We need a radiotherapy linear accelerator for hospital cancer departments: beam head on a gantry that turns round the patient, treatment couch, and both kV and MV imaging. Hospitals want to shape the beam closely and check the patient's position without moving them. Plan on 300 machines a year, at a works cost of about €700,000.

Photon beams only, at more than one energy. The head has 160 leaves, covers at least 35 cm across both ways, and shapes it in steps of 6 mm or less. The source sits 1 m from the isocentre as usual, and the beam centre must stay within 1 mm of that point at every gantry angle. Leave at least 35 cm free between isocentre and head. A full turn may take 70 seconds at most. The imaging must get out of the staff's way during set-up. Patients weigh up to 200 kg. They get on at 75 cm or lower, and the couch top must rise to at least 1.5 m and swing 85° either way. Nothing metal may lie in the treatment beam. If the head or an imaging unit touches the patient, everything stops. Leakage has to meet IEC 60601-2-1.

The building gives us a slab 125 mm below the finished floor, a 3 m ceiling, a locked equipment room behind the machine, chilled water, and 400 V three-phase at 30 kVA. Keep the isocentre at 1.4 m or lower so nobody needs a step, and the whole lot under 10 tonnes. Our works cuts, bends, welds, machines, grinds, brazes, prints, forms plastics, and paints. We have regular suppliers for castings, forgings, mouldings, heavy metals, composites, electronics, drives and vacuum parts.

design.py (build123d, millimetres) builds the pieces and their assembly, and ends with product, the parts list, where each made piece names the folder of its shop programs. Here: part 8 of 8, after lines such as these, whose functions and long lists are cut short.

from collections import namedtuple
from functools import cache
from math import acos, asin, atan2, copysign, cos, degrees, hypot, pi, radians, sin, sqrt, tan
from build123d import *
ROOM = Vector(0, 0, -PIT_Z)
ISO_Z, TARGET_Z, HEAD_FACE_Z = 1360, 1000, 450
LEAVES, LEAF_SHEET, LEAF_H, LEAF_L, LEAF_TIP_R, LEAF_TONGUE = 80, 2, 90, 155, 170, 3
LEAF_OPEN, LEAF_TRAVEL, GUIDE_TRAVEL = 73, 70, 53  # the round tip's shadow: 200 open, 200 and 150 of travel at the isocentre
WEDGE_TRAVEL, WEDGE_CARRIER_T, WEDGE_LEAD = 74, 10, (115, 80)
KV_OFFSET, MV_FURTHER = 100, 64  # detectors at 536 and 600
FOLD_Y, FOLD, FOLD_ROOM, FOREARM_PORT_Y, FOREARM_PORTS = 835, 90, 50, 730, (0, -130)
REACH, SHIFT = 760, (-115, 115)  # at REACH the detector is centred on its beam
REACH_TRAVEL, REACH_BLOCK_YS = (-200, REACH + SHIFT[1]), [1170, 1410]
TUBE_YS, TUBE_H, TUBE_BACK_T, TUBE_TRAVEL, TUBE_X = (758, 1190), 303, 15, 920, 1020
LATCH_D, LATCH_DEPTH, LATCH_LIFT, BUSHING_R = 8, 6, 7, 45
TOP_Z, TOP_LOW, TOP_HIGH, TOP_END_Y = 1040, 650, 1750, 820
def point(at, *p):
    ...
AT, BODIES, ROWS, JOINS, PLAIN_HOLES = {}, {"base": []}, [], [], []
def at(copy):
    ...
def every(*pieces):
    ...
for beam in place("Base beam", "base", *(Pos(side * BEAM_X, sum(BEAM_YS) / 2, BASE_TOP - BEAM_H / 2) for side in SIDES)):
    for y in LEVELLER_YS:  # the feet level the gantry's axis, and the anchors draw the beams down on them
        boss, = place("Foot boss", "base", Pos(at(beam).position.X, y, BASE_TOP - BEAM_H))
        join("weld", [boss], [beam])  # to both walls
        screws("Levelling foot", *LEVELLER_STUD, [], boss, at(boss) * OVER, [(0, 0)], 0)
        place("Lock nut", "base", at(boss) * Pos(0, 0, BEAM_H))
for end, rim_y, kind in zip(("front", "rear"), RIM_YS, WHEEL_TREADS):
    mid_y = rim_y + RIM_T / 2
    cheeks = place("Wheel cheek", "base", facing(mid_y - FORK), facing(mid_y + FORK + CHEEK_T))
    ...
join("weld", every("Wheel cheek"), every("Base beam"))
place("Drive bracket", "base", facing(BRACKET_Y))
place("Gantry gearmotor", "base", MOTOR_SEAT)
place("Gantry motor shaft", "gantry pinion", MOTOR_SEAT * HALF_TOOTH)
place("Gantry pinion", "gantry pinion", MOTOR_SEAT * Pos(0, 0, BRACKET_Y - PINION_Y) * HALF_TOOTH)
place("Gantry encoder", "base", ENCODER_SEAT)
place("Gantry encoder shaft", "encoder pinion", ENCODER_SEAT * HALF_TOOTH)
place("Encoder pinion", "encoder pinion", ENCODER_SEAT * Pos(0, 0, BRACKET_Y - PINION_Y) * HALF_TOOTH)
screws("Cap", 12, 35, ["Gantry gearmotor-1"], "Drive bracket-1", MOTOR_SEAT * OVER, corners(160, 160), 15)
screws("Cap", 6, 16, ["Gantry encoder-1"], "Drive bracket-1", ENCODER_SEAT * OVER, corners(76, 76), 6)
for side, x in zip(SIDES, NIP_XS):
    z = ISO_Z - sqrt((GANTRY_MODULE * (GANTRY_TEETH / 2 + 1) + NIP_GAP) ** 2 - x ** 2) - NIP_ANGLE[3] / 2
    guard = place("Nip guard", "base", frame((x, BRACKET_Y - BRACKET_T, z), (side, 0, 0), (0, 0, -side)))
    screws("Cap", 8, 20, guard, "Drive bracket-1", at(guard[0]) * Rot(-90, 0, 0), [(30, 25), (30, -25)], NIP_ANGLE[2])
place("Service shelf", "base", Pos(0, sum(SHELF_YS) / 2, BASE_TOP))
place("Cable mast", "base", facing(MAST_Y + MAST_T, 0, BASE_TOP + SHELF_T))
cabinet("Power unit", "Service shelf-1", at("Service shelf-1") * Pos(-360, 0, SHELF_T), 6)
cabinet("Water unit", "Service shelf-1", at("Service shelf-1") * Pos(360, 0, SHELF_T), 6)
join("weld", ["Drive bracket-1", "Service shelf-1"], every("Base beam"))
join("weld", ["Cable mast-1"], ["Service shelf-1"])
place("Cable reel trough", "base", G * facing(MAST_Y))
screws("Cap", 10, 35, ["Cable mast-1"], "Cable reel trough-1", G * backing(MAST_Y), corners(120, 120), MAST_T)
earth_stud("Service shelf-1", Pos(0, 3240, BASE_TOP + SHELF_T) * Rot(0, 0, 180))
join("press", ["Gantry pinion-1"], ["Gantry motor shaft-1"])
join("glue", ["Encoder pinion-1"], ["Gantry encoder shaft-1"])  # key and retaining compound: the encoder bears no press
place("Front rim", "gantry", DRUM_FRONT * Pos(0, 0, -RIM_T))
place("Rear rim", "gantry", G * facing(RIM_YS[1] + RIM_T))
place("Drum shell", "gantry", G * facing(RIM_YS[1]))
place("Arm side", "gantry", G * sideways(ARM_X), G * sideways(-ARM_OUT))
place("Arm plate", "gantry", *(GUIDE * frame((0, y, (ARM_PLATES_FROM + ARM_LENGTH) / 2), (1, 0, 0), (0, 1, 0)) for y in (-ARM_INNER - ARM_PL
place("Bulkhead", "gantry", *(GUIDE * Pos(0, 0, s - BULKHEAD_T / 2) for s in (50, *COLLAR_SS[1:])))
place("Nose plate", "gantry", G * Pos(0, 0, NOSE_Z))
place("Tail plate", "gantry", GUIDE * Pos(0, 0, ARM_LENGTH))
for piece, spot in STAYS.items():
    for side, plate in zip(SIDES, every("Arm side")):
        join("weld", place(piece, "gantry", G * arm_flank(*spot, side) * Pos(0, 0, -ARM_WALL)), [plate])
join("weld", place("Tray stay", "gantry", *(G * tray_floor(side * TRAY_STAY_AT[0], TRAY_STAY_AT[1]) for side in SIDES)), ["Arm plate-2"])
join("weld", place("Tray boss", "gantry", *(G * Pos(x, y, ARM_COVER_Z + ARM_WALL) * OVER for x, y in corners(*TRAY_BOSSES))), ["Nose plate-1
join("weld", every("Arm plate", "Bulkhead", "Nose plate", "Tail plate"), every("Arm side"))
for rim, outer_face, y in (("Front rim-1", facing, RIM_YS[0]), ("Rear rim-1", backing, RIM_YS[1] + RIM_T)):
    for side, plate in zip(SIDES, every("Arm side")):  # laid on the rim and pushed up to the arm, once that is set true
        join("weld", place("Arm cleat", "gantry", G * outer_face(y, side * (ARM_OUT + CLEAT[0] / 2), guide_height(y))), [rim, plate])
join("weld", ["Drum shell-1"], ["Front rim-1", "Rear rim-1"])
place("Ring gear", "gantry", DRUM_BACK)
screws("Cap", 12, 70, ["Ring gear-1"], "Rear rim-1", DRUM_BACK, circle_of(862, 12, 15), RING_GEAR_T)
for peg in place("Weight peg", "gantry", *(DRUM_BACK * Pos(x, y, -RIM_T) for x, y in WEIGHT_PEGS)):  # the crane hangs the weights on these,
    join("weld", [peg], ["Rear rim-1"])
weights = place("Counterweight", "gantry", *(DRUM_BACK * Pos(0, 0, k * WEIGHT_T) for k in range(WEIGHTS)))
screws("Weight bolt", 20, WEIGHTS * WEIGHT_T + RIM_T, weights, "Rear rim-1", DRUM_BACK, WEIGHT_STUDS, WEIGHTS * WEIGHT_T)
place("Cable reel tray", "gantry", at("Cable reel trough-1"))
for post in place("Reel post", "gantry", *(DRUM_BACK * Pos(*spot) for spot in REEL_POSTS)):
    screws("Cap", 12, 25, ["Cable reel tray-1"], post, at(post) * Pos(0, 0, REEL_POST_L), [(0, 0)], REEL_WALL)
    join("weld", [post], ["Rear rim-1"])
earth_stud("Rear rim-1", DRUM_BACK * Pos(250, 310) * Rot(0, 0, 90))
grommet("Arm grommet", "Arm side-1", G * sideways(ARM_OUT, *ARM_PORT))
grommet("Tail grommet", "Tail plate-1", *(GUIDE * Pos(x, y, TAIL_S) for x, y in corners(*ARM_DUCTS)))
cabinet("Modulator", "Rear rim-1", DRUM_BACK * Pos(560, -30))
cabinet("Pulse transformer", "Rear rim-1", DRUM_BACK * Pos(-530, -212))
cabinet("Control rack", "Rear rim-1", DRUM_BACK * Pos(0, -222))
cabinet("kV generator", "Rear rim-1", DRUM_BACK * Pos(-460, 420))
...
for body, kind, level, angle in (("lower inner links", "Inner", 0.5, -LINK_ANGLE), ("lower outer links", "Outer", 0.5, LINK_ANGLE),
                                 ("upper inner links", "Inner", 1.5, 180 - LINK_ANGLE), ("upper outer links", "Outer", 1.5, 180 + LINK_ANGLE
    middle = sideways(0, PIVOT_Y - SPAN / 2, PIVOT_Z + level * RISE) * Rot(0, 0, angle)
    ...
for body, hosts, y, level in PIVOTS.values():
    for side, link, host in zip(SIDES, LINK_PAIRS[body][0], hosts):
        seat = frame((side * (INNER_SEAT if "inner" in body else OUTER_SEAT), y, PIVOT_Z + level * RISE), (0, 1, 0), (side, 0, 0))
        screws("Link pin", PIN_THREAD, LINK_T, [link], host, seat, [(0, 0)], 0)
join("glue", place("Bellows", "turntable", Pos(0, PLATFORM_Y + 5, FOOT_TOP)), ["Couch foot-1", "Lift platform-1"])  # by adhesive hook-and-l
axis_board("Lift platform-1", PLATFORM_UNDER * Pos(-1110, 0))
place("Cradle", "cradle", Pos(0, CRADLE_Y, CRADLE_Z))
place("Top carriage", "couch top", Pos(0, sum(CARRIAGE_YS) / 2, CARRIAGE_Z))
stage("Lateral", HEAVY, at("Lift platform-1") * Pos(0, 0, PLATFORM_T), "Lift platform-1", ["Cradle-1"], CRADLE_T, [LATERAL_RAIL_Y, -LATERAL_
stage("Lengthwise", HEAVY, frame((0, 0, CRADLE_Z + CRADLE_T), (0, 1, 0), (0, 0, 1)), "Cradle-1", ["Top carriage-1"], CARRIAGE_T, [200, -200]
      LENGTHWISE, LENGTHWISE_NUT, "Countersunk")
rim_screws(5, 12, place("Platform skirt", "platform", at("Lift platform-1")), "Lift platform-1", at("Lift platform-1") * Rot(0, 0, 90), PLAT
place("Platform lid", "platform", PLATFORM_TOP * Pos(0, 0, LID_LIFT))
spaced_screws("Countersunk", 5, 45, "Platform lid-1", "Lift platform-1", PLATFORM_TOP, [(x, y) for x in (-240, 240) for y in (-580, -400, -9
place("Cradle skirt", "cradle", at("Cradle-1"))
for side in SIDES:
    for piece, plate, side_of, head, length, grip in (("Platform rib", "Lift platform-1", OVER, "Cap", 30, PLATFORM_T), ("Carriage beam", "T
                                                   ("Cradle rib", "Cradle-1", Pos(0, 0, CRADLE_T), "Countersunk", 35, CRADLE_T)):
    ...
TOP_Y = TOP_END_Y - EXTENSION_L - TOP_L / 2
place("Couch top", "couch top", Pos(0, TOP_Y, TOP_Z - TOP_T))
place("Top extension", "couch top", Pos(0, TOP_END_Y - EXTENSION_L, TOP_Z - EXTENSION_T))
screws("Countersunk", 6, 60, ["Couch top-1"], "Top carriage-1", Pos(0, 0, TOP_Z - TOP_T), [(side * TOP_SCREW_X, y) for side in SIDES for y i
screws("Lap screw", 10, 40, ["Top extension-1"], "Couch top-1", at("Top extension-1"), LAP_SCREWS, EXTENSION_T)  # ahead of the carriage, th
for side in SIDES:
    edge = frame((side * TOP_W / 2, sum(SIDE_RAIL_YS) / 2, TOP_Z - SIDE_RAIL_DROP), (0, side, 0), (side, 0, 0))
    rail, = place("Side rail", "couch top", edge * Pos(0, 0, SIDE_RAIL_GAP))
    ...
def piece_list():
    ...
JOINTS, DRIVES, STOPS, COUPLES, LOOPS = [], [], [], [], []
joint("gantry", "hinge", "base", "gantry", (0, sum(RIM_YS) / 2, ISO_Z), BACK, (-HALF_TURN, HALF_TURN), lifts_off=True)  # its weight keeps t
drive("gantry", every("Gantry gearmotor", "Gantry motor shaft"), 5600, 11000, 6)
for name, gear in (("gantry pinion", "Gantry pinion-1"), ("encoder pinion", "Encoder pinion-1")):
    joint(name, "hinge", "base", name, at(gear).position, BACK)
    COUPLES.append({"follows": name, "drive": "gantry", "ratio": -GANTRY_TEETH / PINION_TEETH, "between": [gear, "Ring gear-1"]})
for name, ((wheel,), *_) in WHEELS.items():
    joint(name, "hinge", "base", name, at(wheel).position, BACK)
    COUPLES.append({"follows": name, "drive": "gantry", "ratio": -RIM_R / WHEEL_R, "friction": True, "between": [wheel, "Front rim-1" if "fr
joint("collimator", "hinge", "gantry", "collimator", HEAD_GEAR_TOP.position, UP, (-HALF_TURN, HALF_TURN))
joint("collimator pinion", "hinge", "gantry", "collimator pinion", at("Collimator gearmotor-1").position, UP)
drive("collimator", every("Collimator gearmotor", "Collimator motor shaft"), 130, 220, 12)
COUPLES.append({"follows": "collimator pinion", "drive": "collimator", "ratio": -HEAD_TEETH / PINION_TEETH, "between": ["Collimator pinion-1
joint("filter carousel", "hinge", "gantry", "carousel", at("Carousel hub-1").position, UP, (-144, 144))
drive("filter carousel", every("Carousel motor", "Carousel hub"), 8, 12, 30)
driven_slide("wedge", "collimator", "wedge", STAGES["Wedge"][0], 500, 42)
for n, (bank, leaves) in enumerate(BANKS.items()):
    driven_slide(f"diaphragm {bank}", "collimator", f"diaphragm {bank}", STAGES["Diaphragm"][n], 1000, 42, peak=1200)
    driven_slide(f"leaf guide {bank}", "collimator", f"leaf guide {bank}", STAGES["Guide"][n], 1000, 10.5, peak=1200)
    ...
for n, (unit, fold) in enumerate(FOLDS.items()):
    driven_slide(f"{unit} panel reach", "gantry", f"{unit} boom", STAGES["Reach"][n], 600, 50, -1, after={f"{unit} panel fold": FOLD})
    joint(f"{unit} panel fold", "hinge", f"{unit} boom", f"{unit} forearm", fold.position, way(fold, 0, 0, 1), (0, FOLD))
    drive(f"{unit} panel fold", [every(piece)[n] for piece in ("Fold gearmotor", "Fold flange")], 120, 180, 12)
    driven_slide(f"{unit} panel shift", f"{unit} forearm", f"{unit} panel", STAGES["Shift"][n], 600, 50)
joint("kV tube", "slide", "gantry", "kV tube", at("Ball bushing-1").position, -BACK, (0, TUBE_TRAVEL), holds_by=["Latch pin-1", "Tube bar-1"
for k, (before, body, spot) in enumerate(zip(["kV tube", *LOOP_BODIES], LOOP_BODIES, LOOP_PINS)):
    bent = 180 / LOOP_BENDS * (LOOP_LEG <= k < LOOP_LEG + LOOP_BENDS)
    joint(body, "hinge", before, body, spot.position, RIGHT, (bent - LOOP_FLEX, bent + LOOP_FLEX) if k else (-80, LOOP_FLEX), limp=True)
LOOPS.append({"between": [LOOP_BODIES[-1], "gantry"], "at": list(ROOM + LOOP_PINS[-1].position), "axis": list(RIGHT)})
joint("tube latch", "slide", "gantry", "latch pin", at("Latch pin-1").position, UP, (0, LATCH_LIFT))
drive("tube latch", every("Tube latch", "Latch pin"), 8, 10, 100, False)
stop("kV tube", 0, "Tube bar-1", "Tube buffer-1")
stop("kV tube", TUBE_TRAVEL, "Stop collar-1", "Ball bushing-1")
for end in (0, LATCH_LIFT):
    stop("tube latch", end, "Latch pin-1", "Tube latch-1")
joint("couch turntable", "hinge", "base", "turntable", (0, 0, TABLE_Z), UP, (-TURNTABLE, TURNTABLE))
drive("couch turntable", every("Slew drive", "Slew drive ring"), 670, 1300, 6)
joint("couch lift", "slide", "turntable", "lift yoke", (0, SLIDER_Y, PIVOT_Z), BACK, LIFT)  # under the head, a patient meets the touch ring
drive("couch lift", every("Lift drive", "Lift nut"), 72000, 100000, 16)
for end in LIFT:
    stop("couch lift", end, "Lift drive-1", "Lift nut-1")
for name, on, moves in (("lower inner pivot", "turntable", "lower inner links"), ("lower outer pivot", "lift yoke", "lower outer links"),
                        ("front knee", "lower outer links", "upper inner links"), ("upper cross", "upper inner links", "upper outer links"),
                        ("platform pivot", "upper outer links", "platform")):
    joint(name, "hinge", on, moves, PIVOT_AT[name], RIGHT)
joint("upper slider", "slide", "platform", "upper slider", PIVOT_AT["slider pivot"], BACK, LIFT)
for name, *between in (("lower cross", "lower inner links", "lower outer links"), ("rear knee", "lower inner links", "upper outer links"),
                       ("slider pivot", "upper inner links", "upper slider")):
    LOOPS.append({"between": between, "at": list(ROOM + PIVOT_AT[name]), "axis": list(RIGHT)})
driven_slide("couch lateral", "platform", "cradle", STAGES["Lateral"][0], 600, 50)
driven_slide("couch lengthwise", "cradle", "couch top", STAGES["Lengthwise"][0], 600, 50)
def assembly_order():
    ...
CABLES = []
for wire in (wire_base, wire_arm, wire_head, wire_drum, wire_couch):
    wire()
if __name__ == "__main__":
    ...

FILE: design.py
    field = {name: round(min(LEAF_TRAVEL - 25, 6 + 0.04 * (k - LEAVES / 2) ** 2)) for leaves in BANKS.values() for k, (name, *_) in enumerate(leaves)}
    jacket_out, jacket_in = (list(ROOM + point(at(nipple), 0, 0, 22)) for nipple in every("Hose nipple"))
    product = {
        "name": "Drum-gantry radiotherapy linear accelerator",
        "yearly": 300,
        "pieces": piece_list(),

        "bodies": BODIES,
        "joins": JOINS,
        "joints": JOINTS,
        "stops": STOPS,
        "loops": LOOPS,
        "couples": COUPLES,
        "drives": DRIVES,
        "slings": [["Bellows-1", "turntable", "platform"]],
        "tools": [{"on": "Couch top-1", "at": list(ROOM + (0, TOP_Y + 300, TOP_Z)), "payload_kg": 200}],
        "carries": [{"on": ["Couch top-1"], "newtons": 2000}],
        # Supply: 400 V three-phase, 45 A, into the power unit; its two contactors, which the stop buttons open, feed all drives and the high voltage.
        # 400 V: gantry amplifier (2 A, 6 A peak; motor and brake cable, encoder cable), lift amplifier (4 A, 10 A peak; hybrid cable under the finished floor),
        #   pump (2 A), and through the cable reel the magnet supplies (8 A), the modulator (26 A) and the kV generator (16 A; its capacitors give the 40 kW pulses); the last two take turns.
        # 48 kV pulses: modulator to transformer to magnetron and gun. 150 kV: generator to X-ray tube.
        # 24 V, 100 A, from the power unit: gantry encoder, monitors, handsets, turntable amplifier (10 A), the couch's axis board (10 A), and the control rack.
        # Control rack: a regulated current each for the focus, steering, slalom and main coils and the magnetron's electromagnet (15 A); its tuner, ion pumps, ion chamber, tube latch, release button,
        #   pilot lamps and lamp boards; each detector by its own cable of 24 V, gigabit Ethernet and trigger;
        #   and 24 V with the CAN bus to the arm's and the booms' axis boards and, through the rotary carrier, to the leaf controllers.
        # Axis boards, three bridges of 3.6 A each with brake output, encoder input and input for an absolute sensor: 1 collimator and carousel;
        #   2 wedge, guide A and diaphragm A; 3 guide B and diaphragm B; 4 and 5 fold, reach, shift and panel buttons; 6 lateral, lengthwise and keypads.
        # Emergency stop: two channels in cables of their own, each through one contact of every stop button (the room's too), to the stop relay. It drops both
        #   contactors when a channel opens, the two differ or they are shorted together. Nothing bridges it.
        # Guards: the cradle's safety edges in one loop, and the posts of touch ring, tube guard and both panels in another, through the boards' loop pins.
        #   Each loop ends in 8k2 and has its own relay, which sees a break or a short. The key bridges only these relays, to back off.
        # Base, drum and couch have an earth wire and stud each.
        # Water runs from the cooling unit through the guide's jacket and the target (10 l/min), and through the magnetron; both return through the isolator's load.
        #   Two more branches of 3 l/min have their own returns: one through the focus and bending coils (4.2 kW at most), one through the X-ray tube's cooler (2 kW).
        # Leaf controllers: eighty 12 V motors with their encoders each; the first also serves the leaf camera and the field lamp.
        "cables": CABLES,
        "order": assembly_order(),
        "show": [
            {"move": {"tube latch": LATCH_LIFT}, "seconds": 0.1},
            {"move": {"couch lift": round(SPAN - scissor(ISO_Z - 110)[1]), "couch lengthwise": 90, "couch lateral": 30,
                      "kV tube": TUBE_TRAVEL, "kV panel reach": REACH, "MV panel reach": REACH}, "seconds": 1.5},
            {"move": {"tube latch": 0}, "seconds": 0.1},
            {"move": {"gantry": -120, "kV panel shift": -KV_OFFSET, "collimator": 45, "filter carousel": -72, "leaf guide A": -24, "leaf guide B": -24,
                      "diaphragm A": -20, "diaphragm B": -20, **field}, "seconds": 1.5},
            {"light": True, "seconds": 0.2},
            {"move": {"gantry": 120, "collimator": -45}, "seconds": 2.5, "steady": True},
            {"move": {"tube latch": LATCH_LIFT}, "seconds": 0.1},
            {"move": {"gantry": 20, "kV tube": 0, "kV panel reach": 0, "kV panel shift": 0, "MV panel reach": 0}, "seconds": 1.2},
            {"move": {"kV panel fold": FOLD, "MV panel fold": FOLD, "tube latch": 0}, "seconds": 0.8},
            {"move": {"kV panel reach": REACH_TRAVEL[0], "MV panel reach": REACH_TRAVEL[0], "couch turntable": 40, "wedge": WEDGE_TRAVEL}, "seconds": 1},
        ],
        "stands": False,
        # The anchors belong to the building. The fascia rail is anchored to the ceiling too
        "mounted": [*every("Levelling foot"), "Fascia sill-1", "Pit plate-1"],
        "spec": {"grams": 7_700_000, "volts": 400, "watts": 30000, "flows": [{"of": "water", "bar": 4, "in": jacket_in, "out": jacket_out, "bore": 6}]},
    }
